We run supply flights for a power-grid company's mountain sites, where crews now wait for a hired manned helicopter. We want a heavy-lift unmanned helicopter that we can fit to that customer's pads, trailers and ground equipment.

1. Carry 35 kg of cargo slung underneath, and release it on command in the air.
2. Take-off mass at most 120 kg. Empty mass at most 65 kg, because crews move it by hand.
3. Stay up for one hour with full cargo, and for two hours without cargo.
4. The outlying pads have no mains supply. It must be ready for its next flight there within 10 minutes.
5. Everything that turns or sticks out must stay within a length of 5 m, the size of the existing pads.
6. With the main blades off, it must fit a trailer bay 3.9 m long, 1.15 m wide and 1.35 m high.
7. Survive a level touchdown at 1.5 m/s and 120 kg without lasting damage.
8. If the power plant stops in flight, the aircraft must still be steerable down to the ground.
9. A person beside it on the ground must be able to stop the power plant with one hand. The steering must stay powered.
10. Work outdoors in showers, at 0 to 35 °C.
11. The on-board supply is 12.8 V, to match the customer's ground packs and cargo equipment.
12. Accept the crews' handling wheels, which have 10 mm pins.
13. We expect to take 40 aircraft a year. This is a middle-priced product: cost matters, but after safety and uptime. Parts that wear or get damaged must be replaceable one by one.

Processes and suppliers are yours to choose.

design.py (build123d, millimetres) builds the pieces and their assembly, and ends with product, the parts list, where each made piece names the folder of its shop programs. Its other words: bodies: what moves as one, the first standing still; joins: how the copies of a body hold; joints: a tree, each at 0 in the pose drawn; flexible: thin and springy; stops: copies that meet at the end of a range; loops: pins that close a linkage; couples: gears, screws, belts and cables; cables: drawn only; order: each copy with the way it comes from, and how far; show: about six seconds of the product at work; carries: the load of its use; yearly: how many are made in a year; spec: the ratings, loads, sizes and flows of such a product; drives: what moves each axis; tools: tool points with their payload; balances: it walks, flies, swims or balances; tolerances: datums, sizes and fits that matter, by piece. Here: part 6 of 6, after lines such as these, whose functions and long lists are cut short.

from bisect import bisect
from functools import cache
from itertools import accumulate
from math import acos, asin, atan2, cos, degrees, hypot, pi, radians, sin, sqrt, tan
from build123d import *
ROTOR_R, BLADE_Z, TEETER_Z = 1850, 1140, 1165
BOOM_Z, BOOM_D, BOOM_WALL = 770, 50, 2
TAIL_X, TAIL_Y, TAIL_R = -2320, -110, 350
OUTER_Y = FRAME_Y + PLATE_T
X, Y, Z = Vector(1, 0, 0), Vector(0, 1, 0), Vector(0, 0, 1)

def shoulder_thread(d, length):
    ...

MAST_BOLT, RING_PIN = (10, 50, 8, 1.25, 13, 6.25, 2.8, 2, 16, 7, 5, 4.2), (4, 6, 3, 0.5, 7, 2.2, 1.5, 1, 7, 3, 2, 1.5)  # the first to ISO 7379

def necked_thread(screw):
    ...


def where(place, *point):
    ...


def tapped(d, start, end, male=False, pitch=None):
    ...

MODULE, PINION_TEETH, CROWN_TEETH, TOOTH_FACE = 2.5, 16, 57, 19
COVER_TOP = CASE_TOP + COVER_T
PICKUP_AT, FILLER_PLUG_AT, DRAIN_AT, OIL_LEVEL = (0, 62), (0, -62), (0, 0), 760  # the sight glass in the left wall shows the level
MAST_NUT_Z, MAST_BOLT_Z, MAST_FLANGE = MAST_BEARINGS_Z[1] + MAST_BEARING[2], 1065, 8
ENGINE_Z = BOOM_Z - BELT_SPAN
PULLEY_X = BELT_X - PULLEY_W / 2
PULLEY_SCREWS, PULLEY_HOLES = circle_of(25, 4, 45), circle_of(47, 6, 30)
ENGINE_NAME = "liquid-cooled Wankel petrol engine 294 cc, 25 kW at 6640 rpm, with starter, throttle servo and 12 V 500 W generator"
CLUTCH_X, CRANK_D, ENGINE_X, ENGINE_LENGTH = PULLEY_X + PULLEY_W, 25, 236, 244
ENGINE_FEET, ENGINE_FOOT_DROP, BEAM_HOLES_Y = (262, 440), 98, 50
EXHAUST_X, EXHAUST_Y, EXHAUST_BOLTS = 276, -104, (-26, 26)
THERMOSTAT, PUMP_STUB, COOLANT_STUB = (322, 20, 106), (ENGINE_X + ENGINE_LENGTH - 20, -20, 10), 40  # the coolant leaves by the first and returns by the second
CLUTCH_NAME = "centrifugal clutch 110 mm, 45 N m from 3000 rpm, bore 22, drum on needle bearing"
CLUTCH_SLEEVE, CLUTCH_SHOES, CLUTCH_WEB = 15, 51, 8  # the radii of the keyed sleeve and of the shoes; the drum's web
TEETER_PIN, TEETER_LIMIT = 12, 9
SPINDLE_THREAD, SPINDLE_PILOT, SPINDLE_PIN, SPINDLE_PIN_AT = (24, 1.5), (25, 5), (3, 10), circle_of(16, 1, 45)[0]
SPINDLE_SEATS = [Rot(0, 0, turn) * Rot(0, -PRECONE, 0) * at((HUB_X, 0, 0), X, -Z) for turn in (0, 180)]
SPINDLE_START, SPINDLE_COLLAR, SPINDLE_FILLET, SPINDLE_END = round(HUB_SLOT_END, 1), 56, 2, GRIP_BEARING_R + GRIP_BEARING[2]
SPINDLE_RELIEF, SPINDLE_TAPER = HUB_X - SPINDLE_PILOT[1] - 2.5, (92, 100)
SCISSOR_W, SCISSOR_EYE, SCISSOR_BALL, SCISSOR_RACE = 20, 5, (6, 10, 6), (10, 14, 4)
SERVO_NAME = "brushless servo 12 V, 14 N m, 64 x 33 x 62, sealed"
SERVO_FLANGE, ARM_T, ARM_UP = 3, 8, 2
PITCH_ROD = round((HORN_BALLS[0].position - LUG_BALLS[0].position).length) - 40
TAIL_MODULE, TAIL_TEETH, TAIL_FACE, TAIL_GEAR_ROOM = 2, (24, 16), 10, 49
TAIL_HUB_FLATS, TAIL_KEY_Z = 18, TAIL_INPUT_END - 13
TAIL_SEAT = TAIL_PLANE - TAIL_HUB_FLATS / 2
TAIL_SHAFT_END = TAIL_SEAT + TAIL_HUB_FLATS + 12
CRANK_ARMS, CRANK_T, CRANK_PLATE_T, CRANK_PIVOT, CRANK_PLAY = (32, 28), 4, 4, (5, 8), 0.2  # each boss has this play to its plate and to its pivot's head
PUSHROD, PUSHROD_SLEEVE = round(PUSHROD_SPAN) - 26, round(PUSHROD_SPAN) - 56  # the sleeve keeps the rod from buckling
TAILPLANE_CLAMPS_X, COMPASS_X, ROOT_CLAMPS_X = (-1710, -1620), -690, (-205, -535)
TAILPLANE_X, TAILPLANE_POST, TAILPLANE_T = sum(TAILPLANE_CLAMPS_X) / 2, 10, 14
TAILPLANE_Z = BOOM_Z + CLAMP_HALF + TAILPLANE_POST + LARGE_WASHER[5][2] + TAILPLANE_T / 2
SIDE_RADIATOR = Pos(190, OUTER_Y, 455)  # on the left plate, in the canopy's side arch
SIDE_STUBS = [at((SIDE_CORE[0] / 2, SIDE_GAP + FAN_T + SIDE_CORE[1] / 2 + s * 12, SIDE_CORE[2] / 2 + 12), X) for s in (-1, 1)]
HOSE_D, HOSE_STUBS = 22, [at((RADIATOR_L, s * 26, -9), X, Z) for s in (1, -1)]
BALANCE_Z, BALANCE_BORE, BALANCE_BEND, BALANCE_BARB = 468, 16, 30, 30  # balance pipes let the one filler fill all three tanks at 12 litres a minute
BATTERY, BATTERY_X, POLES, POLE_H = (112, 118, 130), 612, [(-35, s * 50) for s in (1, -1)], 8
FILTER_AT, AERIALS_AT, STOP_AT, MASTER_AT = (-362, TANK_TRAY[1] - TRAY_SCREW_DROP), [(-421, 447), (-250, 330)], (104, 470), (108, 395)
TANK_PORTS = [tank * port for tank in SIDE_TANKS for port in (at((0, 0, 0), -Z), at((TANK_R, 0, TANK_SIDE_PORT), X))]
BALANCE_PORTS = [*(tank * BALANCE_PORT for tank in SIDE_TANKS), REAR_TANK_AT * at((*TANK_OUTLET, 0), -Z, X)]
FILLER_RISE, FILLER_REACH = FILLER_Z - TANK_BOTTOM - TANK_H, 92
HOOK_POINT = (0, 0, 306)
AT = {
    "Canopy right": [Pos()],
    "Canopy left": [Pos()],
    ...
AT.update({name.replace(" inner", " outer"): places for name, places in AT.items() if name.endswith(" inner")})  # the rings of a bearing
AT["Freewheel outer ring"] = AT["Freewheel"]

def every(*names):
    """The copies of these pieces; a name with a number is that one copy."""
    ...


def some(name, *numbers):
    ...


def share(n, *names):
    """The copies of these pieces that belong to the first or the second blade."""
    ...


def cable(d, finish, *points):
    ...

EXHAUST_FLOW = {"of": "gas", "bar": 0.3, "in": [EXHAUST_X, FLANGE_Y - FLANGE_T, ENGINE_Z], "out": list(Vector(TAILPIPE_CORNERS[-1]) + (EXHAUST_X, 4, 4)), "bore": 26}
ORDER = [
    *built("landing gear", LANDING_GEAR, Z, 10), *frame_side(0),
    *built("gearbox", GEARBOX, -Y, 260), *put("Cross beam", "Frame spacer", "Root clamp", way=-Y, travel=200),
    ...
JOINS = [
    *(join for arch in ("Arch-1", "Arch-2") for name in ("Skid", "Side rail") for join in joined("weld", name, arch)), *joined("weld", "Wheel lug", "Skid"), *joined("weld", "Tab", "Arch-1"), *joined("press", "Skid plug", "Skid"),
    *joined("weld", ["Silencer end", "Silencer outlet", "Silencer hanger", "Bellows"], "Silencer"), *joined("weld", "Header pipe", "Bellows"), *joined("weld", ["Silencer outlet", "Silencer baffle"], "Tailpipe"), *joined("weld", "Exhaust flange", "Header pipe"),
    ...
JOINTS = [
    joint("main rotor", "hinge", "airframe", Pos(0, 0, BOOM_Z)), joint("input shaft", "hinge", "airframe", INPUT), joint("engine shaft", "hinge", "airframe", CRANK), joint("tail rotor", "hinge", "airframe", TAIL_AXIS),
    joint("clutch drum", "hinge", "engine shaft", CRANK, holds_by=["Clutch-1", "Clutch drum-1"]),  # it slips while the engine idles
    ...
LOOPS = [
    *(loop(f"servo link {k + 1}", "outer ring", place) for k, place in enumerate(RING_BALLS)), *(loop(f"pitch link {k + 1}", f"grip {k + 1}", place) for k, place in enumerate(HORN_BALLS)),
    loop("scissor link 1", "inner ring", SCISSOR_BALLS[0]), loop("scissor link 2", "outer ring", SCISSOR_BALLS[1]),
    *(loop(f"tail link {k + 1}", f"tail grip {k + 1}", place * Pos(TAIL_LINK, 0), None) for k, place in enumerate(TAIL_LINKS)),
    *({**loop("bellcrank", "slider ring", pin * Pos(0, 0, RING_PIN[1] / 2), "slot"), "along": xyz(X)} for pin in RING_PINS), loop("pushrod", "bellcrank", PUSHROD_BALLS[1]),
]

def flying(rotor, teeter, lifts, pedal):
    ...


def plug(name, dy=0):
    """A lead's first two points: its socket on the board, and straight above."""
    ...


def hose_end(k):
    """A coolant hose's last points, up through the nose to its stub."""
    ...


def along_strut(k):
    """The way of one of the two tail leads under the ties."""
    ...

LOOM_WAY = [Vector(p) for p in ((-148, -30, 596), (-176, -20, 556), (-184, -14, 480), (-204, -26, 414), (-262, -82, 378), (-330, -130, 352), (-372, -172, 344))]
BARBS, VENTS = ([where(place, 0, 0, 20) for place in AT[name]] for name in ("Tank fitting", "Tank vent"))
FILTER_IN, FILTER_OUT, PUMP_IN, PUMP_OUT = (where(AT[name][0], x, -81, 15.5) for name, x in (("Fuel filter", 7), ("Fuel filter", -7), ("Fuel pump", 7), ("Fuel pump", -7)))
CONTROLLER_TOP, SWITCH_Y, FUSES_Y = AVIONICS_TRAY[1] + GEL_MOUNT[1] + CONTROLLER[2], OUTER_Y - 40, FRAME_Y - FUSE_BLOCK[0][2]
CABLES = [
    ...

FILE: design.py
    cable(3, "black rubber", (24, -50, CONTROLLER_TOP), (8, -54, 612), (-90, -46, 614), *(p + (-3, 2, 4) for p in LOOM_WAY), *along_strut(1),
          (-1560, -48, 720), (-1568, -36, 790), (-1578, -16, 830), (-1615, -4, 835), (TAILPLANE_X + 10, 0, TAILPLANE_Z + 20)),  # satellite aerial
    cable(6, "black rubber", *plug("controller"), (-24, -30, 604), (4, -36, 606), (15, -36, CONTROLLER_TOP)),
    cable(4, "red rubber", *plug("backup"), (-22, -8, 602), (4, -20, 604), (15, -22, CONTROLLER_TOP)),
    cable(4, "black rubber", *plug("radio"), (-36, 58, 590), (6, 50, 584), (14, 44, 564)),
    cable(4, "black rubber", (60, 30, 564), (60, 22, 586), (60, -10, 604), (60, -26, CONTROLLER_TOP)),  # radio to flight controller
    *(cable(3, "black rubber", (x, 24, 564), (x - 8, 20, 620), (-100, -10, 622), (-186, -66, 590), (-196, -70, 470), *way) for x, way in (
        (30, [(-260, -66, 418), (-400, -56, 424), (-421, -56, 444), (AERIALS_AT[0][0], 9 - OUTER_Y, AERIALS_AT[0][1])]), (40, [(-215, -64, 370), (-246, -54, 334), (AERIALS_AT[1][0], 9 - OUTER_Y, AERIALS_AT[1][1])]))),
    cable(4, "black rubber", (28, -48, CONTROLLER_TOP), (20, -50, 620), (-120, -60, 700), (-205, -42, 728), (-540, -40, 730), (-605, -36, 775), (-630, -10, 814), (COMPASS_X + 40, 0, 822)),
    cable(3, "black rubber", (*PICKUP_AT, COVER_TOP + 18), (2, 68, 856), (8, 92, 846), (16, 97, 790), (22, 95, 728), (26, 80, 702), (34, 40, 660), (42, -24, 610), (42, -28, CONTROLLER_TOP)),
    cable(3, "black rubber", where(TANK_PORTS[3], 0, 0, 22), (-156, 138, 384), (-180, 104, 392), (-182, 60, 414), (-166, 40, 520), (-150, 38, 596), (-100, 20, 634), (30, -14, 626), (50, -20, CONTROLLER_TOP)),  # level sender
    cable(4, "black rubber", *plug("altimeter"), (-40, 30, 630), (90, 10, 610), (122, 0, 550), (130, -6, 390), (190, 8, 354), (330, 16, 352), (390, 18, 346), (412, 24, 300), (434, 28, ENGINE_Z - ENGINE_FOOT_DROP - 104)),
    cable(4, "black rubber", *plug("hook"), (-146, -2, 594), (-170, 0, 560), (-165, 0, 440), (-100, 0, 358), (-45, 0, 350)),
    # Coolant hoses, with moulded elbows: thermostat, side radiator, nose radiator, pump
    cable(HOSE_D, "black rubber", *(Vector(THERMOSTAT) + (0, COOLANT_STUB + y, ENGINE_Z) for y in (0, 30)), (314, 120, 564), *(where(SIDE_RADIATOR * SIDE_STUBS[0], 0, 0, z) for z in (45, 25))),
    cable(HOSE_D, "black rubber", *(where(SIDE_RADIATOR * SIDE_STUBS[1], 0, 0, z) for z in (25, 70)), (420, 138, 548), (540, 108, 512), (610, 92, 502), (650, 62, 500), (692, 34, 502), *hose_end(0)),
    cable(HOSE_D, "black rubber", *hose_end(1)[::-1], (690, -26, 498), (640, -24, 494), (560, -22, 494), Vector(PUMP_STUB) + (COOLANT_STUB, 0, ENGINE_Z)),
    # Oil drain and tank vents, which end in the open under the frame
    cable(9, "black rubber", where(AT["Drain plug"][0], 22, 0, 12), (40, 40, 716), (66, 64, 700), (80, 84, 676), (78, 100, 640), (75, 102, 560), (75, 102, 290)),
    cable(11, "black rubber", VENTS[0], (-12, 142, 748), (-50, 124, 770), (-104, 102, 754), (-132, 95, 700), (-134, 94, 620), (-134, 94, 270)),
    cable(11, "black rubber", VENTS[1], (-275, 47, 748), (-258, 80, 759), (-228, 98, 766), (-178, 100, 754), (-149, 95, 700), (-147, 94, 620), (-147, 94, 270)),
    # Fuel, petrol with 1% of oil, 17 litres: the balance pipes, then left tank, right tank, filter, pump, engine
    cable(26, "black rubber", *(where(port, 0, 0, BALANCE_BEND + BALANCE_BARB) for port in BALANCE_PORTS[:2])),
    cable(26, "black rubber", *(where(BALANCE_PORTS[k], BALANCE_BARB + x, 0, BALANCE_BEND) for k, x in ((2, 0), (2, 30), (0, 30), (0, 0)))),
    cable(9, "black rubber", BARBS[2], (-22, 135, 292), (40, 90, 278), (95, -60, 278), (112, -122, 312), (100, -145, 372), BARBS[1]),
    cable(9, "black rubber", BARBS[0], (-34, -144, 302), (-62, -137, 290), (-110, -123, 304), (-190, -104, 350), (-320, -100, 372), (-352, -99.5, 395), FILTER_IN),
    cable(9, "black rubber", FILTER_OUT, (-369, -94, 394), (-369, -55, 376), (-369, 55, 376), (-369, 94, 394), PUMP_IN),
    cable(9, "black rubber", PUMP_OUT, (-350, 97, 396), (-328, 84, 376), (-280, 66, 382), (-100, 60, 432), (100, 62, 436), (180, 68, 480), (ENGINE_X, 58, ENGINE_Z + 34)),
]

product = {
    "name": "Heavy-lift unmanned helicopter",
    "yearly": 40,
    "pieces": {
        "Canopy right": {"folder": "canopy_right", "material": "ASA", "finish": "#1673cf paint"},
        "Canopy left": {"folder": "canopy_left", "material": "ASA", "finish": "#1673cf paint"},
        "Canopy post": {"folder": "canopy_post", "material": "aluminium 6061-T6", "finish": "#1b1b1e anodised"},
        "Low canopy post": {"folder": "low_canopy_post", "material": "aluminium 6061-T6", "finish": "#1b1b1e anodised"},
        "Rear canopy post": {"folder": "rear_canopy_post", "material": "aluminium 6061-T6", "finish": "#1b1b1e anodised"},
        "Post screw": {"bought": "ISO7380 M6x16"},
        "Canopy washer": {"bought": "rubber washer 6.4 x 12 x 1.6, nbr", "material": "rubber", "finish": "black rubber"},
        "Canopy screw": {"bought": "ISO7380 M6x16"},
        "Spine joiner": {"folder": "spine_joiner", "material": "ASA", "finish": "#1673cf plastic"},
        "Brow joiner": {"folder": "brow_joiner", "material": "ASA", "finish": "#1673cf plastic"},
        "Nose joiner": {"folder": "nose_joiner", "material": "ASA", "finish": "#1673cf plastic"},
        "Joiner insert": {"bought": "INSERT M3x4"},
        "Joiner washer": {"bought": "rubber washer 3.2 x 6 x 1, nbr", "material": "rubber", "finish": "black rubber"},
        "Joiner screw": {"bought": "ISO7380 M3x8", "finish": "#1673cf paint"},
        "Gearbox case": {"folder": "gearbox_case", "material": "aluminium 6061-T6", "finish": "#1b1b1e anodised"},
        "Gearbox cover": {"folder": "gearbox_cover", "material": "aluminium 6061-T6", "finish": "#1b1b1e anodised"},
        "Cover O-ring": {"bought": "ORING 148x2"},
        "Cover dowel": {"bought": "ISO2338 6x20"},
        "Cover screw": {"bought": "ISO4762 M6x22"},
        "Mast tower": {"folder": "mast_tower", "material": "aluminium 6061-T6", "finish": "#1b1b1e anodised"},
        "Tower screw": {"bought": "ISO4762 M6x16"},
        "Mast bearing inner": {"bought": "double-row angular contact ball bearing 3007-2RS, 35 x 62 x 20, 24.5 kN", "material": "bearing steel", "grams": 85},
        "Mast bearing outer": {"bought": "double-row angular contact ball bearing 3007-2RS, 35 x 62 x 20, 24.5 kN", "material": "bearing steel", "grams": 155},
        "Mast shim": {"bought": "shim ring 35 x 45 x 0.5, steel, DIN 988", "material": "steel"},
        "Mast spacer": {"folder": "mast_spacer", "material": "aluminium 6061-T6", "finish": "aluminium"},
        "Tower spacer": {"folder": "tower_spacer", "material": "aluminium 6061-T6", "finish": "aluminium"},
        "Mast": {"folder": "mast", "material": "alloy steel 42CrMo4", "finish": "steel", "threads": [tapped(35, (0, 0, MAST_NUT_Z + 10), (0, 0, MAST_NUT_Z - 1), True, 1.5)]},
        "Mast nut": {"bought": "self-locking bearing nut KM7, M35x1.5", "material": "steel", "grams": 55, "threads": [tapped(35, (0, 0, 0), (0, 0, 8), pitch=1.5)]},
        "Crown gear": {"folder": "crown_gear", "material": "case-hardening steel 16MnCr5", "finish": "steel"},
        "Crown screw": {"bought": "ISO4762 M6x14", "material": "alloy steel 12.9"},
        "Crown dowel": {"bought": "hardened dowel pin 6 m6 x 16, steel, ISO 8734", "material": "steel"},
        "Input shaft": {"folder": "input_shaft", "material": "case-hardening steel 16MnCr5", "finish": "steel"},
        "Pinion shim": {"bought": "shim ring 25 x 35 x 0.5, steel, DIN 988", "material": "steel"},
        "Cartridge O-ring": {"bought": "ORING 59x2"},
        "Input cartridge": {"folder": "input_cartridge", "material": "aluminium 6061-T6", "finish": "#1b1b1e anodised"},
        "Cartridge screw": {"bought": "ISO4762 M6x20"},
        "Input bearing inner": {"bought": "taper roller bearing 30205, 25 x 52 x 16.25, 30.8 kN", "material": "bearing steel", "grams": 98},
        "Input bearing outer": {"bought": "taper roller bearing 30205, 25 x 52 x 16.25, 30.8 kN", "material": "bearing steel", "grams": 52},
        "Cone spacer": {"folder": "cone_spacer", "material": "steel C45", "finish": "steel"},
        "Sleeve O-ring": {"bought": "ORING 25x1.5"},
        "Seal sleeve": {"folder": "seal_sleeve", "material": "steel C45", "finish": "steel"},
        "Front seal": {"bought": "rotary shaft seal 32 x 52 x 7, type A, nbr", "material": "rubber", "finish": "black rubber", "grams": 18},
        "Rear bearing inner": {"bought": "BEARING 6003"},
        "Rear bearing outer": {"bought": "BEARING 6003"},
        "Rear seal": {"bought": "rotary shaft seal 17 x 35 x 7, type A, nbr", "material": "rubber", "finish": "black rubber", "grams": 9},
        "Drain plug": {"bought": "oil drain valve M10 with magnet, captive seal and 6 mm barb", "material": "brass", "grams": 28, "threads": [tapped(10, (0, 0, 0), (0, 0, -6), True)]},
        "Sight glass": {"bought": "oil level sight glass M12 with captive seal", "material": "aluminium", "grams": 6, "threads": [tapped(12, (0, 0, 0), (0, 0, -7), True)]},
        "Oil filler": {"bought": "oil filler plug M10 with breather", "material": "brass", "grams": 14, "threads": [tapped(10, (0, 0, 0), (0, 0, -10), True)]},
        "Speed pickup": {"bought": "Hall speed sensor M10, 5 V 10 mA", "material": "stainless steel", "grams": 22, "threads": [tapped(10, (0, 0, 0), (0, 0, -18), True)]},
        "Large pulley": {"folder": "large_pulley", "material": "aluminium 7075-T6", "finish": "#1b1b1e anodised"},
        "Pulley key": {"bought": "feather key 8 x 5 x 30, square ends", "material": "steel"},
        "Pulley circlip": {"bought": "bore circlip DIN 472 52 x 2, groove 55 x 2.15", "material": "spring steel", "flexible": True},
        "Freewheel key": {"bought": "feather key 8 x 5 x 25, round ends", "material": "steel"},
        "Freewheel": {"bought": "sprag freewheel CSK25PP with keyways in both rings, 25 x 52 x 15, 85 N m", "material": "steel", "grams": 45},
        "Freewheel outer ring": {"bought": "sprag freewheel CSK25PP with keyways in both rings, 25 x 52 x 15, 85 N m", "material": "steel", "grams": 105},
        "End washer": {"folder": "end_washer", "material": "steel C45", "finish": "steel"},
        "End screw": {"bought": "ISO4762 M10x25"},
        "Belt": {"bought": "timing belt round-tooth 8 mm, 30 wide, endless, 960 long, 120 teeth, carbon cords", "material": "rubber", "finish": "black rubber", "grams": 140, "flexible": True},
        "Engine": {"bought": ENGINE_NAME, "material": "aluminium", "finish": "dark grey paint", "grams": 16300, "threads": [*(tapped(8, (x, s * BEAM_HOLES_Y, -ENGINE_FOOT_DROP), (x, s * BEAM_HOLES_Y, 22 - ENGINE_FOOT_DROP)) for x in ENGINE_FEET for s in (1, -1)), *(tapped(6, (EXHAUST_X + x, EXHAUST_Y, 0), (EXHAUST_X + x, EXHAUST_Y + 16, 0)) for x in EXHAUST_BOLTS)]},
        "Engine shaft": {"bought": ENGINE_NAME, "material": "steel", "grams": 680, "threads": [tapped(10, (0, 0, PULLEY_X + 1), (0, 0, PULLEY_X + 29))]},
        "Clutch": {"bought": CLUTCH_NAME, "material": "steel", "grams": 720},
        "Clutch drum": {"bought": CLUTCH_NAME, "material": "steel", "grams": 680, "threads": [tapped(6, p + Z * CLUTCH_X, p + Z * (CLUTCH_X + CLUTCH_WEB)) for p in PULLEY_SCREWS]},
        "Small pulley": {"folder": "small_pulley", "material": "aluminium 7075-T6", "finish": "#1b1b1e anodised"},
        "Pulley flange": {"folder": "pulley_flange", "material": "aluminium 5052-H32", "finish": "#1b1b1e anodised"},
        "Pulley washer": {"bought": "ISO7089 M6"},
        "Pulley screw": {"bought": "ISO4762 M6x45"},
        "Engine pillar": {"folder": "engine_pillar", "material": "aluminium 6061-T6", "finish": "#1b1b1e anodised"},
        "Belt shim": {"bought": "peelable laminated shim 8.4 x 28 x 2, layers of 0.05", "material": "stainless steel"},
        "Engine screw": {"bought": "ISO4762 M8x50"},
        "Head post": {"folder": "head_post", "material": "alloy steel 42CrMo4", "finish": "blackened steel"},
        "Mast bolt": {"bought": "shoulder screw 10 x 50, M8, ISO 7379, 12.9", "material": "alloy steel 12.9", "finish": "blackened steel", "grams": 45.1, "threads": necked_thread(MAST_BOLT)},
        "Mast bolt washer": {"bought": "ISO7089 M8"},
        "Mast bolt nut": {"bought": "ISO7040 M8"},
        "Head cap": {"folder": "head_cap", "material": "aluminium 6061-T6", "finish": "#1b1b1e anodised"},
        "Cap screw": {"bought": "ISO4762 M5x16"},
        "Teeter damper": {"folder": "teeter_damper", "material": "rubber CR", "finish": "black rubber"},
        "Teeter pin": {"bought": "hardened dowel pin 12 m6 x 80, steel, ISO 8734", "material": "steel"},
        "Hub": {"folder": "hub", "material": "aluminium 7075-T6", "finish": "#1b1b1e anodised", "threads": [tapped(SPINDLE_THREAD[0], where(seat, 0, 0, -SPINDLE_PILOT[1]), where(seat, 0, 0, -30), pitch=SPINDLE_THREAD[1]) for seat in SPINDLE_SEATS]},
        "Teeter bush": {"folder": "teeter_bush", "material": "phosphor bronze", "finish": "#1b1b1e paint"},
        "Teeter liner": {"bought": "wrapped composite bush 12 x 14 x 20, acetal lining with grease pockets", "material": "steel", "grams": 6},
        "Teeter seal": {"bought": "ORING 12x1.2"},
        "Grease screw": {"bought": "ISO7380 M4x4"},
        "Teeter screw": {"bought": "ISO7380 M4x10"},
        "Spindle": {"folder": "spindle", "material": "alloy steel 42CrMo4", "finish": "steel", "threads": [tapped(SPINDLE_THREAD[0], (0, 0, SPINDLE_START), (0, 0, SPINDLE_RELIEF), True, SPINDLE_THREAD[1])]},
        "Spindle pin": {"bought": "slotted spring pin ISO 8752 3 x 10, heavy duty", "material": "spring steel"},
        "Stop ring": {"folder": "stop_ring", "material": "phosphor bronze", "finish": "bronze"},
        "Root bearing inner": {"bought": "needle roller bearing NKI25/20 with inner ring, 25 x 38 x 20, 33 kN static", "material": "bearing steel", "grams": 26},
        "Root bearing outer": {"bought": "needle roller bearing NKI25/20 with inner ring, 25 x 38 x 20, 33 kN static", "material": "bearing steel", "grams": 54},
        "Grip bearing inner": {"bought": "needle roller bearing NA4904-2RS, 20 x 37 x 17, 23 kN static", "material": "bearing steel", "grams": 23},
        "Grip bearing outer": {"bought": "needle roller bearing NA4904-2RS, 20 x 37 x 17, 23 kN static", "material": "bearing steel", "grams": 54},
        "Thrust housing washer": {"bought": "axial cylindrical roller bearing 81104, 20 x 35 x 10, 25 kN, 53 kN static", "material": "bearing steel", "grams": 24},
        "Thrust shaft washer": {"bought": "axial cylindrical roller bearing 81104, 20 x 35 x 10, 25 kN, 53 kN static", "material": "bearing steel", "grams": 13},
        "Thrust ring": {"folder": "thrust_ring", "material": "steel C45", "finish": "steel"},
        "Grip shim": {"bought": "shim ring 20 x 28 x 0.5, steel, DIN 988", "material": "steel"},
        "Spindle washer": {"folder": "spindle_washer", "material": "steel C45", "finish": "steel"},
        "Spindle screw": {"bought": "ISO4762 M12x25"},
        "Blade grip": {"folder": "blade_grip", "material": "aluminium 7075-T6", "finish": "#1b1b1e anodised"},
        "Pitch horn": {"folder": "pitch_horn", "material": "aluminium 7075-T6", "finish": "aluminium"},
        "Horn screw": {"bought": "ISO4762 M6x16"},
        "Main blade": {"folder": "main_blade", "material": "spruce", "finish": "#b8b0a6 paint"},
        "Root plate": {"folder": "root_plate", "material": "aluminium 7075-T6", "finish": "#b8b0a6 paint"},
        "Root bolt": {"bought": "ISO7380 M5x35"},
        "Root nut": {"bought": "ISO7040 M5"},
        "Balance bar": {"folder": "balance_bar", "material": "alloy steel 42CrMo4", "finish": "#b8b0a6 paint"},
        "Bar packing": {"folder": "bar_packing", "material": "aluminium 6061-T6", "finish": "aluminium"},
        "Root pin": {"bought": "hardened dowel pin 5 m6 x 26, steel, ISO 8734", "material": "steel", "finish": "#b8b0a6 paint"},
        "Blade bush": {"folder": "blade_bush", "material": "stainless steel 304", "finish": "stainless steel"},
        "Cheek bush": {"folder": "cheek_bush", "material": "steel C45", "finish": "blackened steel"},
        "Blade bolt": {"bought": "shoulder screw 12 x 50, M10, ISO 7379, 12.9", "material": "steel", "finish": "blackened steel", "threads": shoulder_thread(12, 50)},
        "Blade nut": {"bought": "ISO7040 M10"},
        "Scissor collar": {"folder": "scissor_collar", "material": "aluminium 6061-T6", "finish": "aluminium"},
        "Collar screw": {"bought": "ISO4762 M4x30"},
        "Swash ball": {"folder": "swash_ball", "material": "aluminium 7075-T6", "finish": "#4a4a48 anodised"},
        "Swash liner": {"bought": "wrapped composite bush 30 x 34 x 20", "material": "steel", "grams": 30},
        "Swash race": {"folder": "swash_race", "material": "acetal (POM)", "finish": "black plastic"},
        "Race clip": {"bought": "bore snap ring SB 50 x 1.5, without lugs", "material": "spring steel", "flexible": True},
        "Swash inner ring": {"folder": "swash_inner_ring", "material": "aluminium 7075-T6", "finish": "#1b1b1e anodised"},
        "Swash bearing inner": {"bought": "thin section bearing 60 x 78 x 10, four-point", "material": "bearing steel", "grams": 37},
        "Swash bearing outer": {"bought": "thin section bearing 60 x 78 x 10, four-point", "material": "bearing steel", "grams": 68},
        "Swash circlip": {"bought": "shaft circlip DIN 471 60 x 2", "material": "spring steel", "flexible": True},
        "Swash outer ring": {"folder": "swash_outer_ring", "material": "aluminium 7075-T6", "finish": "#1b1b1e anodised"},
        "Keeper washer": {"bought": "large or penny washer ISO7093 M4, 12 x 1, zinc steel", "material": "zinc steel"},
        "Keeper screw": {"bought": "ISO7380 M4x8"},
        "Scissor arm": {"folder": "scissor_arm", "material": "aluminium 7075-T6", "finish": "#1b1b1e anodised"},
        "Scissor link": {"folder": "scissor_link", "material": "aluminium 7075-T6", "finish": "#1b1b1e anodised"},
        "Scissor bolt": {"bought": "shoulder screw 5 x 20, M4, 12.9", "material": "steel", "threads": shoulder_thread(5, SCISSOR_W)},
        "Scissor nut": {"bought": "ISO10511 M4"},
        "Scissor race": {"bought": "spherical plain bearing GE6, 6 x 14 x 6", "material": "bearing steel"},
        "Scissor ball": {"bought": "spherical plain bearing GE6, 6 x 14 x 6", "material": "bearing steel"},
        "Scissor spacer": {"bought": "spacer sleeve 6.1 x 8 x 5.5", "material": "steel"},
        "Scissor screw": {"bought": "ISO4762 M6x20"},
        "Stay block": {"folder": "stay_block", "material": "aluminium 7075-T6", "finish": "#1b1b1e anodised"},
        "Stay screw": {"bought": "ISO4762 M4x12"},
        "Rear bracket": {"folder": "rear_bracket", "material": "aluminium 5052-H32", "finish": "#1b1b1e anodised"},
        "Front bracket": {"folder": "front_bracket", "material": "aluminium 5052-H32", "finish": "#1b1b1e anodised"},
        "Bracket screw": {"bought": "ISO4762 M4x10"},
        "Servo": {"bought": SERVO_NAME, "material": "aluminium", "finish": "black paint", "grams": 430},
        "Servo shaft": {"bought": SERVO_NAME, "material": "steel", "grams": 14, "threads": [tapped(5, (0, 0, ARM_UP + ARM_T - 0.5), (0, 0, ARM_UP + ARM_T - 12.5))]},
        "Servo screw": {"bought": "ISO7380 M4x8"},
        "Tail servo screw": {"bought": "ISO7380 M4x8"},
        "Servo arm": {"folder": "servo_arm", "material": "aluminium 7075-T6", "finish": "#1b1b1e anodised"},
        "Arm screw": {"bought": "ISO7380 M5x10"},
        "Rod end": {"bought": "ball link M6, bore 6, 30 long, 6.8 kN", "material": "zinc steel", "finish": "zinc steel", "grams": 19.6, "threads": [tapped(6, (30, 0, 0), (18, 0, 0))]},
        "Rod end ball": {"bought": "ball link M6, bore 6, 30 long, 6.8 kN", "material": "bearing steel", "finish": "chrome", "grams": 5.4},
        "Ball spacer": {"folder": "ball_spacer", "material": "stainless steel 304", "finish": "stainless steel"},
        "Link bolt": {"bought": "ISO4762 M6x25"},
        "Servo stud": {"bought": "ROD M6x38"},
        "Pitch rod": {"folder": "pitch_rod", "material": "stainless steel 304", "finish": "stainless steel", "threads": [tapped(6, (0, 0, z), (0, 0, z + 18), True) for z in (0, PITCH_ROD - 18)]},
        "Link nut": {"bought": "ISO4035 M6"},
        "Tail case": {"folder": "tail_case", "material": "aluminium 6061-T6", "finish": "#1b1b1e anodised"},
        "Grease plug": {"bought": "grease filler plug M8 with breather", "material": "aluminium", "finish": "aluminium", "grams": 4, "threads": [tapped(8, (0, 0, 0), (0, 0, -8), True)]},
        "Tail cover": {"folder": "tail_cover", "material": "aluminium 6061-T6", "finish": "#1b1b1e anodised"},
        "Tail cover screw": {"bought": "ISO4762 M3x8"},
        "Tail bearing inner": {"bought": "BEARING 6001"},
        "Tail bearing outer": {"bought": "BEARING 6001"},
        "Far bearing inner": {"bought": "BEARING 6900"},
        "Far bearing outer": {"bought": "BEARING 6900"},
        "Boom plug": {"folder": "boom_plug", "material": "aluminium 6061-T6", "finish": "aluminium"},
        "Boom screw": {"bought": "ISO7380 M5x16"},
        "Tail input shaft": {"folder": "tail_input_shaft", "material": "alloy steel 42CrMo4", "finish": "steel"},
        "Tail circlip": {"bought": "shaft circlip DIN 471 12 x 1", "material": "spring steel", "flexible": True},
        "Tail wheel": {"bought": "stock spiral bevel gear, module 2, 24 teeth, case-hardened and lapped, bore 12", "material": "steel"},
        "Tail pinion": {"bought": "stock spiral bevel gear, module 2, 16 teeth, case-hardened and lapped, bore 12", "material": "steel"},
        "Gear shim": {"bought": "shim ring 12 x 18 x 0.5, steel, DIN 988", "material": "steel"},
        "Gear pin": {"bought": "slotted spring pin ISO 8752 3 x 24, heavy duty", "material": "spring steel"},
        "Tail shaft": {"folder": "tail_shaft", "material": "alloy steel 42CrMo4", "finish": "steel", "threads": [tapped(8, (0, 0, TAIL_SHAFT_END), (0, 0, TAIL_SEAT + TAIL_HUB_FLATS), True)]},
        "Coupling": {"folder": "coupling", "material": "aluminium 7075-T6", "finish": "#1b1b1e anodised"},
        "Coupling key": {"bought": "feather key 4 x 4 x 20, round ends", "material": "steel"},
        "Coupling pin": {"bought": "slotted spring pin ISO 8752 4 x 24, heavy duty", "material": "spring steel"},
        "Drive tube": {"folder": "drive_tube", "material": "aluminium 6061-T6", "finish": "aluminium"},
        "Bearing carrier": {"folder": "bearing_carrier", "material": "aluminium 6061-T6", "finish": "aluminium"},
        "Carrier circlip": {"bought": "bore circlip DIN 472 32 x 1.2, groove 33.7 x 1.3", "material": "spring steel", "flexible": True},
        "Carrier O-ring": {"bought": "ORING 41x3"},
        "Carrier bearing inner": {"bought": "BEARING 6804"},
        "Carrier bearing outer": {"bought": "BEARING 6804"},
        "Boom": {"folder": "boom", "material": "aluminium 6061-T6", "finish": "#1b1b1e anodised"},
        "Tail hub": {"folder": "tail_hub", "material": "alloy steel 42CrMo4", "finish": "blackened steel"},
        "Tail hub pin": {"bought": "slotted spring pin ISO 8752 3 x 22, heavy duty", "material": "spring steel"},
        "Tail hub nut": {"bought": "ISO7040 M8"},
        "Tail grip bearing inner": {"bought": "BEARING 6800"},
        "Tail grip bearing outer": {"bought": "BEARING 6800"},
        "Tail thrust housing washer": {"bought": "axial ball bearing 51100, 10 x 24 x 9, 15 kN static", "material": "bearing steel", "grams": 12},
        "Tail thrust shaft washer": {"bought": "axial ball bearing 51100, 10 x 24 x 9, 15 kN static", "material": "bearing steel", "grams": 8},
        "Tail shim": {"bought": "shim ring 10 x 16 x 0.5, steel, DIN 988", "material": "steel"},
        "Tail washer": {"folder": "tail_washer", "material": "steel C45", "finish": "steel"},
        "Tail spindle screw": {"bought": "ISO4762 M6x12"},
        "Tail grip": {"folder": "tail_grip", "material": "aluminium 7075-T6", "finish": "#1b1b1e anodised"},
        "Tail blade": {"folder": "tail_blade", "material": "spruce", "finish": "#d8d8dc paint"},
        "Tail root plate": {"folder": "tail_root_plate", "material": "aluminium 7075-T6", "finish": "#d8d8dc paint"},
        "Tail bar": {"folder": "tail_bar", "material": "steel C45", "finish": "#d8d8dc paint"},
        "Upper tail packing": {"folder": "upper_tail_packing", "material": "aluminium 6061-T6", "finish": "aluminium"},
        "Lower tail packing": {"folder": "lower_tail_packing", "material": "aluminium 6061-T6", "finish": "aluminium"},
        "Tail root pin": {"bought": "hardened dowel pin 2.5 m6 x 10, steel, ISO 8734", "material": "steel", "finish": "#d8d8dc paint"},
        "Tail blade bush": {"folder": "tail_blade_bush", "material": "stainless steel 304", "finish": "stainless steel"},
        "Tail cheek bush": {"folder": "tail_cheek_bush", "material": "steel C45", "finish": "blackened steel"},
        "Tail blade bolt": {"bought": "ground shoulder bolt 6 x 30, M5, 12.9", "material": "steel", "finish": "blackened steel", "threads": shoulder_thread(6, 30)},
        "Tail blade nut": {"bought": "ISO7040 M5"},
        "Pitch slider": {"folder": "pitch_slider", "material": "phosphor bronze", "finish": "bronze"},
        "Slider bearing inner": {"bought": "BEARING 6802"},
        "Slider bearing outer": {"bought": "BEARING 6802"},
        "Slider circlip": {"bought": "shaft circlip DIN 471 15 x 1", "material": "spring steel", "flexible": True},
        "Slider ring": {"folder": "slider_ring", "material": "aluminium 7075-T6", "finish": "#1b1b1e anodised"},
        "Slider keeper": {"bought": "large or penny washer ISO7093 M3, 9 x 0.8, zinc steel", "material": "zinc steel", "finish": "blackened steel"},
        "Slider keeper screw": {"bought": "ISO7380 M3x6"},
        "Tail link": {"folder": "tail_link", "material": "phosphor bronze", "finish": "bronze"},
        "Tail link screw": {"bought": "shoulder screw 4 x 4, M3, 12.9", "material": "steel", "threads": shoulder_thread(4, 4)},
        "Crank plate": {"folder": "crank_plate", "material": "aluminium 6061-T6", "finish": "#1b1b1e anodised"},
        "Crank plate screw": {"bought": "ISO7380 M4x10"},
        "Bellcrank": {"folder": "bellcrank", "material": "aluminium 7075-T6", "finish": "#1b1b1e anodised"},
        "Fork arm": {"folder": "fork_arm", "material": "aluminium 7075-T6", "finish": "#1b1b1e anodised"},
        "Fork web": {"folder": "fork_web", "material": "aluminium 6061-T6", "finish": "#1b1b1e anodised"},
        "Web screw": {"bought": "ISO4762 M3x12"},
        "Ring pin": {"bought": "shoulder screw 4 x 6, M3, 12.9", "material": "alloy steel 12.9", "finish": "blackened steel", "grams": 1.7, "threads": necked_thread(RING_PIN)},
        "Crank pivot": {"bought": "shoulder screw 5 x 8, M4, 12.9", "material": "steel", "threads": shoulder_thread(*CRANK_PIVOT)},
        "Crank pivot nut": {"bought": "ISO4035 M4"},
        "Small rod end": {"bought": "ball link M3, bore 3, 21 long, 2.4 kN", "material": "zinc steel", "finish": "zinc steel", "grams": 5, "threads": [tapped(3, (21, 0, 0), (11, 0, 0))]},
        "Small rod end ball": {"bought": "ball link M3, bore 3, 21 long, 2.4 kN", "material": "bearing steel", "finish": "chrome", "grams": 1.5},
        "Small spacer": {"bought": "spacer sleeve 3.1 x 5 x 2", "material": "steel"},
        "Small link bolt": {"bought": "ISO4762 M3x12"},
        "Pushrod": {"folder": "pushrod", "material": "stainless steel 304", "finish": "stainless steel", "threads": [tapped(3, (0, 0, z), (0, 0, z + 14), True) for z in (0, PUSHROD - 14)]},
        "Pushrod sleeve": {"bought": "pultruded carbon tube 6 x 3.1, cut to length", "material": "carbon fibre", "finish": "black plastic", "grams": 8},
        "Pushrod nut": {"bought": "ISO4035 M3"},
        "Pushrod guide": {"folder": "pushrod_guide", "material": "ASA", "finish": "black plastic"},
        "Tail servo arm": {"folder": "tail_servo_arm", "material": "aluminium 7075-T6", "finish": "#1b1b1e anodised"},
        "Boom clamp": {"folder": "boom_clamp", "material": "aluminium 6061-T6", "finish": "#1b1b1e anodised"},
        "Boom clamp screw": {"bought": "ISO4762 M5x20"},
        "Fin clamp": {"folder": "fin_clamp", "material": "aluminium 6061-T6", "finish": "#1b1b1e anodised"},
        "Fin clamp screw": {"bought": "ISO4762 M4x20"},
        "Root clamp": {"folder": "root_clamp", "material": "aluminium 6061-T6", "finish": "#1b1b1e anodised"},
        "Root clamp screw": {"bought": "ISO4762 M6x20"},
        "Upper fin": {"folder": "upper_fin", "material": "ASA", "finish": "#1673cf paint"},
        "Lower fin": {"folder": "lower_fin", "material": "ASA", "finish": "#1673cf paint"},
        "Fin screw": {"bought": "ISO7380 M4x16"},
        "Tailplane": {"folder": "tailplane", "material": "spruce", "finish": "#1673cf paint"},
        "Tailplane post": {"bought": "aluminium spacer 5.3 x 10 x 10", "material": "aluminium", "finish": "black paint"},
        "Tailplane washer": {"bought": "large or penny washer ISO7093 M5, 15 x 1, zinc steel", "material": "zinc steel", "finish": "blackened steel"},
        "Tailplane screw": {"bought": "ISO7380 M5x35"},
        "Skid": {"folder": "skid", "material": "alloy steel 42CrMo4", "finish": "black paint"},
        "Arch": {"folder": "arch", "material": "alloy steel 42CrMo4", "finish": "black paint"},
        "Side rail": {"folder": "side_rail", "material": "alloy steel 42CrMo4", "finish": "black paint"},
        "Wheel lug": {"folder": "wheel_lug", "material": "alloy steel 42CrMo4", "finish": "black paint"},
        "Tab": {"folder": "tab", "material": "alloy steel 42CrMo4", "finish": "black paint"},
        "Skid plug": {"bought": "ribbed rubber end plug for round tube 32 x 1", "material": "rubber", "finish": "black rubber", "grams": 6},
        "Strut": {"folder": "strut", "material": "aluminium 6061-T6", "finish": "#1b1b1e anodised"},
        "Brace": {"folder": "brace", "material": "aluminium 6061-T6", "finish": "#1b1b1e anodised"},
        "Strut end": {"folder": "strut_end", "material": "aluminium 6061-T6", "finish": "#1b1b1e anodised"},
        "Foot bolt": {"bought": "ISO4762 M6x20"},
        "Foot nut": {"bought": "ISO7040 M6"},
        "Strut screw": {"bought": "ISO4762 M6x20"},
        "Strut nut": {"bought": "ISO7040 M6"},
        "Brace screw": {"bought": "ISO4762 M6x20"},
        "Strut shoe": {"folder": "strut_shoe", "material": "stainless steel 304", "finish": "black paint"},
        "Shoe screw": {"bought": "ISO4762 M5x12"},
        "Brace lug": {"folder": "brace_lug", "material": "aluminium 6061-T6", "finish": "#1b1b1e anodised"},
        "Brace lug screw": {"bought": "ISO7380 M5x12"},
        "Saddle": {"folder": "saddle", "material": "aluminium 6061-T6", "finish": "#1b1b1e anodised"},
        "Saddle cap": {"folder": "saddle_cap", "material": "aluminium 6061-T6", "finish": "#1b1b1e anodised"},
        "Saddle screw": {"bought": "ISO4762 M6x25"},
        "Side plate": {"folder": "side_plate", "material": "aluminium 6061-T6", "finish": "#1b1b1e anodised"},
        "Case screw": {"bought": "ISO4762 M8x16"},
        "Frame screw": {"bought": "ISO7380 M6x16"},
        "Tray screw": {"bought": "ISO7380 M5x16"},
        "Tray nut": {"bought": "ISO7040 M5"},
        "Cross beam": {"folder": "cross_beam", "material": "aluminium 6061-T6", "finish": "#1b1b1e anodised"},
        "Frame spacer": {"folder": "frame_spacer", "material": "aluminium 6061-T6", "finish": "#1b1b1e anodised"},
        "Tank tray": {"folder": "tank_tray", "material": "aluminium 5052-H32", "finish": "#1b1b1e anodised"},
        "Avionics tray": {"folder": "avionics_tray", "material": "aluminium 5052-H32", "finish": "#1b1b1e anodised"},
        "Battery tray": {"folder": "battery_tray", "material": "aluminium 5052-H32", "finish": "#1b1b1e anodised"},
        "Mount screw": {"bought": "ISO4762 M8x22"},
        "Radiator mount": {"bought": "anti-vibration bobbin 30 x 20, M8 stud 20 long and M8 tapped hole", "material": "steel", "finish": "black rubber", "grams": 45, "threads": [tapped(8, (0, 0, 0), (0, 0, 7)), tapped(8, (0, 0, 20), (0, 0, 40), True)]},
        "Radiator": {"bought": "aluminium radiator 243 x 126 x 70 with header, cap, shroud and two fans 12 V 90 W on a thermal switch", "material": "aluminium", "finish": "#77736a paint", "grams": 2400},
        "Radiator nut": {"bought": "ISO7040 M8"},
        "Hose clip": {"bought": "worm-drive hose clip 16 to 25, 9 wide, DIN 3017", "material": "stainless steel", "finish": "stainless steel", "grams": 12},
        "Side radiator": {"bought": "aluminium two-pass radiator 190 x 100 x 40 on rubber bushes, with two fans 12 V 40 W on a thermal switch", "material": "aluminium", "finish": "black paint", "grams": 880},
        "Side radiator screw": {"bought": "ISO7380 M5x20"},
        "Side radiator nut": {"bought": "ISO7040 M5"},
        "Side tank": {"folder": "side_tank", "material": "HDPE", "finish": "white plastic"},
        "Rubber pad": {"bought": "self-adhesive rubber pad 60 x 16 x 5", "material": "rubber", "finish": "black rubber"},
        "Side strap": {"folder": "side_strap", "material": "aluminium 5052-H32", "finish": "#1b1b1e anodised"},
        "Side strap screw": {"bought": "ISO7380 M5x14"},
        "Side strap nut": {"bought": "ISO7040 M5"},
        "Rear tank": {"folder": "rear_tank", "material": "HDPE", "finish": "#cfccc2 plastic"},
        "Tank pad": {"bought": "self-adhesive NBR sponge pad 60 x 16 x 15, 120 kPa at a third", "material": "foam", "finish": "black rubber", "grams": 3},
        "Rear strap": {"folder": "rear_strap", "material": "aluminium 5052-H32", "finish": "#1b1b1e anodised"},
        "Battery strap": {"folder": "battery_strap", "material": "aluminium 5052-H32", "finish": "#1b1b1e anodised"},
        "Strap screw": {"bought": "ISO7380 M5x12"},
        "Strap nut": {"bought": "ISO7040 M5"},
        "Port grommet": {"bought": "fuel tank grommet 14 x 10 for a 3 mm wall, nbr", "material": "rubber", "finish": "black rubber"},
        "Neck grommet": {"bought": "fuel tank grommet 31 x 25 for a 3 mm wall, nbr", "material": "rubber", "finish": "black rubber"},
        "Tank fitting": {"bought": "push-in tank fitting, 6 mm barb", "material": "acetal", "finish": "white plastic", "grams": 4},
        "Level sender": {"bought": "push-in fuel level sender, 5 V 10 mA, 0 to 50 mbar", "material": "acetal", "finish": "black plastic", "grams": 20},
        "Balance tee": {"bought": "push-in tank tee, 19 mm barbs", "material": "acetal", "finish": "black plastic", "grams": 24},

        "Balance fitting": {"bought": "push-in tank fitting, 19 mm barb", "material": "acetal", "finish": "black plastic", "grams": 20},
        "Balance elbow": {"bought": "push-in tank elbow, 19 mm barb", "material": "acetal", "finish": "black plastic", "grams": 20},
        "Filler neck": {"bought": "push-in fuel filler elbow 38 mm", "material": "PA6", "finish": "black plastic", "grams": 70, "threads": [tapped(38, (0, -FILLER_REACH, FILLER_RISE), (0, 8 - FILLER_REACH, FILLER_RISE), True, 3)]},
        "Filler cap": {"bought": "fuel cap 38 mm with gasket and inward relief valve", "material": "PA6", "finish": "black plastic", "grams": 20, "threads": [tapped(38, (0, 0, -7), (0, 0, 0), pitch=3)]},
        "Tank vent": {"bought": "push-in tank vent with roll-over valve, 8 mm barb", "material": "acetal", "finish": "black plastic", "grams": 18},
        "Fuel filter": {"bought": "fuel filter 30 x 54 with bracket, 6 mm barbs", "material": "aluminium", "finish": "grey paint", "grams": 60},
        "Fuel pump": {"bought": "fuel pump 12 V 25 W with 3 bar pressure regulator and bracket", "material": "aluminium", "finish": "black paint", "grams": 180},
        "Canister screw": {"bought": "ISO7380 M5x18"},
        "Canister nut": {"bought": "ISO7040 M5"},
        "Battery": {"bought": "LiFePO4 battery 12.8 V 18 Ah with protection board and thermistor", "material": "ABS", "finish": "black plastic", "grams": 2700, "threads": [tapped(6, (*POLES[0], BATTERY[2] + POLE_H), (*POLES[0], BATTERY[2] + POLE_H - 12))]},
        "Terminal fuses": {"bought": "double terminal fuse holder with caps, MRBF fuses 200 A and 60 A", "material": "copper", "finish": "red plastic", "grams": 70},
        "Pole screw": {"bought": "ISO4762 M6x12"},
        "Distribution board": {"folder": "distribution_board", "material": "FR4", "finish": "green"},
        "Board spacer": {"bought": "aluminium spacer 3.2 x 6 x 8", "material": "aluminium"},
        "Board screw": {"bought": "ISO4762 M3x14"},
        "Flight controller": {"bought": "flight controller 5 V 4 W with inertial unit, barometer and two supply inputs", "material": "aluminium", "finish": "orange paint", "grams": 110},
        "Gel mount": {"bought": "silicone gel mount 10 x 12, 0.5 N/mm, M3 stud 8 long and M3 tapped hole", "material": "steel", "finish": "black rubber", "grams": 3, "threads": [tapped(3, (0, 0, 0), (0, 0, 5)), tapped(3, (0, 0, 12), (0, 0, 20), True)]},
        "Gel mount screw": {"bought": "ISO4762 M3x6"},
        "Gel mount nut": {"bought": "ISO10511 M3"},
        "Data radio": {"bought": "data radio 12 V 8 W with backup receiver", "material": "aluminium", "finish": "black paint", "grams": 130},
        "Engine controller": {"bought": "engine controller 12 V 40 W with ignition, starter relay and charge regulator", "material": "aluminium", "finish": "black paint", "grams": 900},
        "Box screw": {"bought": "ISO7380 M4x14"},
        "Box stud": {"bought": "STUD M4x14"},
        "Box nut": {"bought": "ISO10511 M4"},
        "Fuse block": {"bought": "covered fuse block for three fuses, 32 V, 40 A, 20 A and 10 A", "material": "PA6", "finish": "black plastic", "grams": 70},
        "Fuse block screw": {"bought": "ISO7380 M4x14"},
        "Fuse block nut": {"bought": "ISO10511 M4"},
        "Aerial": {"bought": "whip aerial 900 MHz with swivel elbow base, M6 stud", "material": "brass", "finish": "black plastic", "grams": 20, "threads": [tapped(6, (0, 0, 0), (0, 0, -9), True)]},
        "Aerial nut": {"bought": "ISO4035 M6"},
        "Compass": {"bought": "compass and status light 5 V 1 W", "material": "ABS", "finish": "black plastic", "grams": 80},
        "Compass screw": {"bought": "ISO7380 M5x10"},
        "Satellite aerial": {"bought": "GNSS receiver puck 5 V 0.5 W, self-adhesive", "material": "ABS", "finish": "light grey plastic", "grams": 35},
        "Altimeter": {"bought": "radar altimeter 12 V 3 W on a stem", "material": "ABS", "finish": "black plastic", "grams": 320, "threads": [tapped(6, (0, 0, 0), (0, 0, -16))]},
        "Altimeter screw": {"bought": "ISO4762 M6x30"},
        "Cargo hook": {"bought": "electric cargo release hook with keeper, 12 V, 100 kg", "material": "aluminium", "finish": "black paint", "grams": 520, "threads": [tapped(8, (0, s * BEAM_HOLES_Y, 0), (0, s * BEAM_HOLES_Y, -14)) for s in (1, -1)]},
        "Hook screw": {"bought": "ISO4762 M8x30"},
        "Stop button": {"bought": "emergency stop button 22 mm, 40 mm head, twist release, 1 NC, 10 A", "material": "PA6", "finish": "red plastic", "grams": 45, "threads": [tapped(22, (0, 0, 0), (0, 0, -14), True, 1)]},
        "Stop button nut": {"bought": "hex lock nut M22x1, 26 across flats, 2.5 high", "material": "brass", "threads": [tapped(22, (0, 0, 0), (0, 0, 2.5), pitch=1)]},
        "Master switch": {"bought": "battery master switch 22 mm with 50 A breaker", "material": "PA6", "finish": "black plastic", "grams": 60, "threads": [tapped(22, (0, 0, 0), (0, 0, -14), True, 1)]},
        "Master switch nut": {"bought": "hex lock nut M22x1, 26 across flats, 2.5 high", "material": "brass", "threads": [tapped(22, (0, 0, 0), (0, 0, 2.5), pitch=1)]},
        "Cable tie": {"bought": "cable tie 4.8 x 120", "material": "PA6", "finish": "black plastic", "flexible": True},
        "Silencer": {"folder": "silencer", "material": "stainless steel 304", "finish": "#2b2622 paint"},
        "Silencer end": {"folder": "silencer_end", "material": "stainless steel 304", "finish": "#2b2622 paint"},
        "Silencer outlet": {"folder": "silencer_outlet", "material": "stainless steel 304", "finish": "#2b2622 paint"},
        "Silencer baffle": {"folder": "silencer_baffle", "material": "stainless steel 304", "finish": "stainless steel"},
        "Silencer hanger": {"folder": "silencer_hanger", "material": "stainless steel 304", "finish": "#2b2622 paint"},
        "Silencer jacket": {"bought": "silica insulating mat 6 thick, rated 1000 C, wired round the can", "material": "fabric", "finish": "#2b2622 paint", "grams": 100},
        "Silencer cushion": {"bought": "all-metal wire cushion mount 25 x 20, two M6 tapped holes", "material": "stainless steel", "grams": 35, "threads": [tapped(6, (0, 0, 0), (0, 0, 8)), tapped(6, (0, 0, 20), (0, 0, 12))]},
        "Cushion screw": {"bought": "ISO7380 M6x10"},
        "Hanger screw": {"bought": "ISO7380 M6x8"},
        "Header pipe": {"folder": "header_pipe", "material": "stainless steel 304", "finish": "#2b2622 paint"},
        "Bellows": {"bought": "lined exhaust bellows for 35 mm pipe, Inconel 625, with weld ends", "material": "stainless steel", "finish": "#2b2622 paint", "grams": 110},
        "Lagging": {"bought": "silica exhaust wrap 50 x 1.5, rated 1000 C, two layers, wired at its ends", "material": "fabric", "finish": "#2b2622 paint", "grams": 30},
        "Tailpipe": {"folder": "tailpipe", "material": "stainless steel 304", "finish": "#2b2622 paint"},
        "Exhaust flange": {"folder": "exhaust_flange", "material": "stainless steel 304", "finish": "#2b2622 paint"},
        "Exhaust gasket": {"bought": "the engine's exhaust gasket, graphite on a steel core, 1 thick", "material": "steel", "finish": "dark grey paint", "grams": 5},
        "Exhaust screw": {"bought": "ISO4762 M6x16"},
    },
    "bodies": {
        "airframe": every("Side plate"),
        "main rotor": every("Mast bearing inner", "Mast shim", "Mast spacer", "Mast", "Mast nut", "Crown gear", "Crown screw", "Crown dowel", "Head post", "Mast bolt", "Mast bolt washer", "Mast bolt nut", "Head cap",
            "Cap screw", "Teeter damper", "Teeter pin", "Scissor collar", "Collar screw"),
        "input shaft": every("Input shaft", "Pinion shim", "Input bearing inner", "Cone spacer", "Sleeve O-ring", "Seal sleeve", "Rear bearing inner", "Freewheel key", "Freewheel",
            "End washer-1", "End screw-1", "Tail bearing inner-2", "Tail bearing inner-3", "Tail input shaft", "Tail circlip", "Tail wheel", "Gear shim-1", "Gear pin-1", "Coupling",
            "Coupling key", "Coupling pin", "Drive tube", "Carrier bearing inner"),
        "freewheel": every("Large pulley", "Pulley key", "Pulley circlip", "Freewheel outer ring"),
        "engine shaft": every("End washer-2", "End screw-2", "Engine shaft", "Clutch"),
        "clutch drum": every("Clutch drum", "Small pulley", "Pulley flange", "Pulley washer", "Pulley screw"),
        "hub": every("Hub", "Teeter bush", "Teeter liner", "Teeter seal", "Grease screw", "Teeter screw", "Spindle", "Spindle pin", "Stop ring", "Root bearing inner", "Grip bearing inner", "Thrust shaft washer", "Thrust ring", "Grip shim", "Spindle washer", "Spindle screw"),
        **{f"grip {n}": [*share(n, "Root bearing outer", "Grip bearing outer", "Thrust housing washer", "Blade grip", "Cheek bush", "Pitch horn", "Horn screw", "Main blade", "Root plate", "Root bolt", "Root nut", "Root pin",
            "Balance bar", "Bar packing", "Blade bush", "Blade bolt", "Blade nut"), f"Rod end ball-{6 + 2 * n}", *some("Ball spacer", 6 + 2 * n, 16 + 2 * n), f"Link bolt-{6 + 2 * n}"] for n in (1, 2)},
        "swash ball": every("Swash ball", "Swash liner"),
        "inner ring": every("Swash race", "Race clip", "Swash inner ring", "Swash bearing inner", "Swash circlip", "Scissor ball-1", "Scissor spacer-1", "Scissor screw-1", "Rod end ball-7",
            "Rod end ball-9", "Ball spacer-7", "Ball spacer-9", "Ball spacer-17", "Ball spacer-19", "Link bolt-7", "Link bolt-9"),
        "outer ring": every("Swash bearing outer", "Swash outer ring", "Keeper washer", "Keeper screw", "Scissor ball-2", "Scissor spacer-2", "Scissor screw-2", "Rod end ball-2",
            "Rod end ball-4", "Rod end ball-6", "Ball spacer-2", "Ball spacer-4", "Ball spacer-6", "Ball spacer-12", "Ball spacer-14", "Ball spacer-16", "Link bolt-2", "Link bolt-4",
            "Link bolt-6"),
        "scissor arm 1": every("Scissor arm-1", "Scissor bolt-1", "Scissor bolt-3", "Scissor nut-1", "Scissor nut-3"),
        "scissor arm 2": every("Scissor arm-2", "Scissor bolt-2", "Scissor bolt-4", "Scissor nut-2", "Scissor nut-4"),
        "scissor link 1": every("Scissor link-1", "Scissor race-1"),
        "scissor link 2": every("Scissor link-2", "Scissor race-2"),
        "servo arm 1": every("Servo shaft-1", "Servo arm-1", "Arm screw-1", "Rod end ball-1", "Ball spacer-1", "Ball spacer-11", "Link bolt-1"),
        "servo arm 2": every("Servo shaft-2", "Servo arm-2", "Arm screw-2", "Rod end ball-3", "Ball spacer-3", "Ball spacer-13", "Link bolt-3"),
        "servo arm 3": every("Servo shaft-3", "Servo arm-3", "Arm screw-3", "Rod end ball-5", "Ball spacer-5", "Ball spacer-15", "Link bolt-5"),
        "tail servo arm": every("Servo shaft-4", "Arm screw-4", "Small rod end ball-1", "Small spacer-1", "Small link bolt-1", "Tail servo arm"),
        "servo link 1": every("Rod end-1", "Rod end-2", "Servo stud-1", "Link nut-1", "Link nut-2"),
        "servo link 2": every("Rod end-3", "Rod end-4", "Servo stud-2", "Link nut-3", "Link nut-4"),
        "servo link 3": every("Rod end-5", "Rod end-6", "Servo stud-3", "Link nut-5", "Link nut-6"),
        "pitch link 1": every("Rod end-7", "Rod end-8", "Pitch rod-1", "Link nut-7", "Link nut-8"),
        "pitch link 2": every("Rod end-9", "Rod end-10", "Pitch rod-2", "Link nut-9", "Link nut-10"),
        "tail rotor": every("Tail bearing inner-1", "Far bearing inner", "Tail pinion", "Gear shim-2", "Gear pin-2", "Tail shaft", "Tail hub", "Tail hub pin", "Tail hub nut",
            "Tail grip bearing inner", "Tail thrust shaft washer", "Tail shim", "Tail washer", "Tail spindle screw"),
        **{f"tail grip {n}": [*share(n, "Tail grip bearing outer", "Tail thrust housing washer", "Tail grip", "Tail cheek bush", "Tail blade", "Tail root plate", "Tail bar", "Tail root pin", "Tail blade bush", "Tail blade bolt",
            "Tail blade nut", "Upper tail packing", "Lower tail packing"), f"Tail link screw-{2 * n}"] for n in (1, 2)},
        "tail slider": every("Pitch slider", "Slider bearing inner", "Slider circlip", "Tail link screw-1", "Tail link screw-3"),
        "slider ring": every("Slider bearing outer", "Slider ring", "Slider keeper", "Slider keeper screw", "Ring pin"),
        "tail link 1": every("Tail link-1"),
        "tail link 2": every("Tail link-2"),
        "bellcrank": every("Bellcrank", "Fork arm", "Fork web", "Web screw", "Small rod end ball-2", "Small spacer-2", "Small link bolt-2"),
        "pushrod": every("Small rod end", "Pushrod", "Pushrod sleeve", "Pushrod nut"),
    },
    "joins": JOINS,
    "joints": JOINTS,
    "loops": LOOPS,
    "stops": [{"joint": "hub", "at": s * TEETER_LIMIT, "between": ["Hub-1", "Head post-1"]} for s in (1, -1)],
    "couples": [
        {"follows": "input shaft", "drive": "main rotor", "ratio": -CROWN_TEETH / PINION_TEETH, "between": ["Input shaft-1", "Crown gear-1"]},
        {"follows": "engine shaft", "drive": "input shaft", "between": ["Small pulley-1", "Large pulley-1"], "belt": "Belt-1"},
        {"follows": "tail rotor", "drive": "input shaft", "ratio": -TAIL_TEETH[0] / TAIL_TEETH[1], "between": ["Tail pinion-1", "Tail wheel-1"]},
    ],
    "drives": [  # the engine's 31 N m, 36 at most, through belt and bevel gears, 7.1 to 1; the tail rotor and the pitch of each blade follow from these five
        {"joint": "main rotor", "by": ["Engine-1", "Engine shaft-1"], "rated": 210, "peak": 245, "speed": 5590, "brake": False},
        *({"joint": name, "by": [f"Servo-{k + 1}", f"Servo shaft-{k + 1}"], "rated": 8, "peak": 14, "speed": 300, "brake": False} for k, name in enumerate(("servo arm 1", "servo arm 2", "servo arm 3", "tail servo arm"))),
    ],
    "tools": [{"on": "Cargo hook-1", "at": list(HOOK_POINT), "payload_kg": 35}],
    "balances": True,  # it flies. With coolant, the centre of gravity lies 4 to 24 behind the mast, dry to full: a still hover takes up to 3 of the hub's 9 degrees
    "carries": [{"on": ["Cargo hook-1"], "newtons": 350}],
    "tolerances": {"together": [["Crown gear", "Mast"], ["Root plate", "Balance bar"], ["Root plate", "Root plate"], ["Tail root plate", "Tail bar"], ["Tail root plate", "Tail root plate"]]},
    "cables": CABLES,
    "order": ORDER,
    "show": [
        flying(180, 0, (0, 0, 0), 0), flying(540, 0, (30, 30, 30), 20), flying(900, 4, (12, 38, 38), -20), flying(1260, -6, (18, 8, 28), 8), flying(1440, 0, (0, 0, 0), 0),
    ],
    "spec": {
        "grams": 65000,
        "volts": 12.8,
        "flows": [EXHAUST_FLOW],
        "loads": [{"on": "Hub-1", "newtons": 1200, "way": [0, 0, 1], "at": [0, 0, BLADE_Z]}, {"on": "Tail hub-1", "newtons": 100, "way": [0, 1, 0], "at": [TAIL_X, TAIL_Y, BOOM_Z]}],  # lift and tail thrust
    },
}
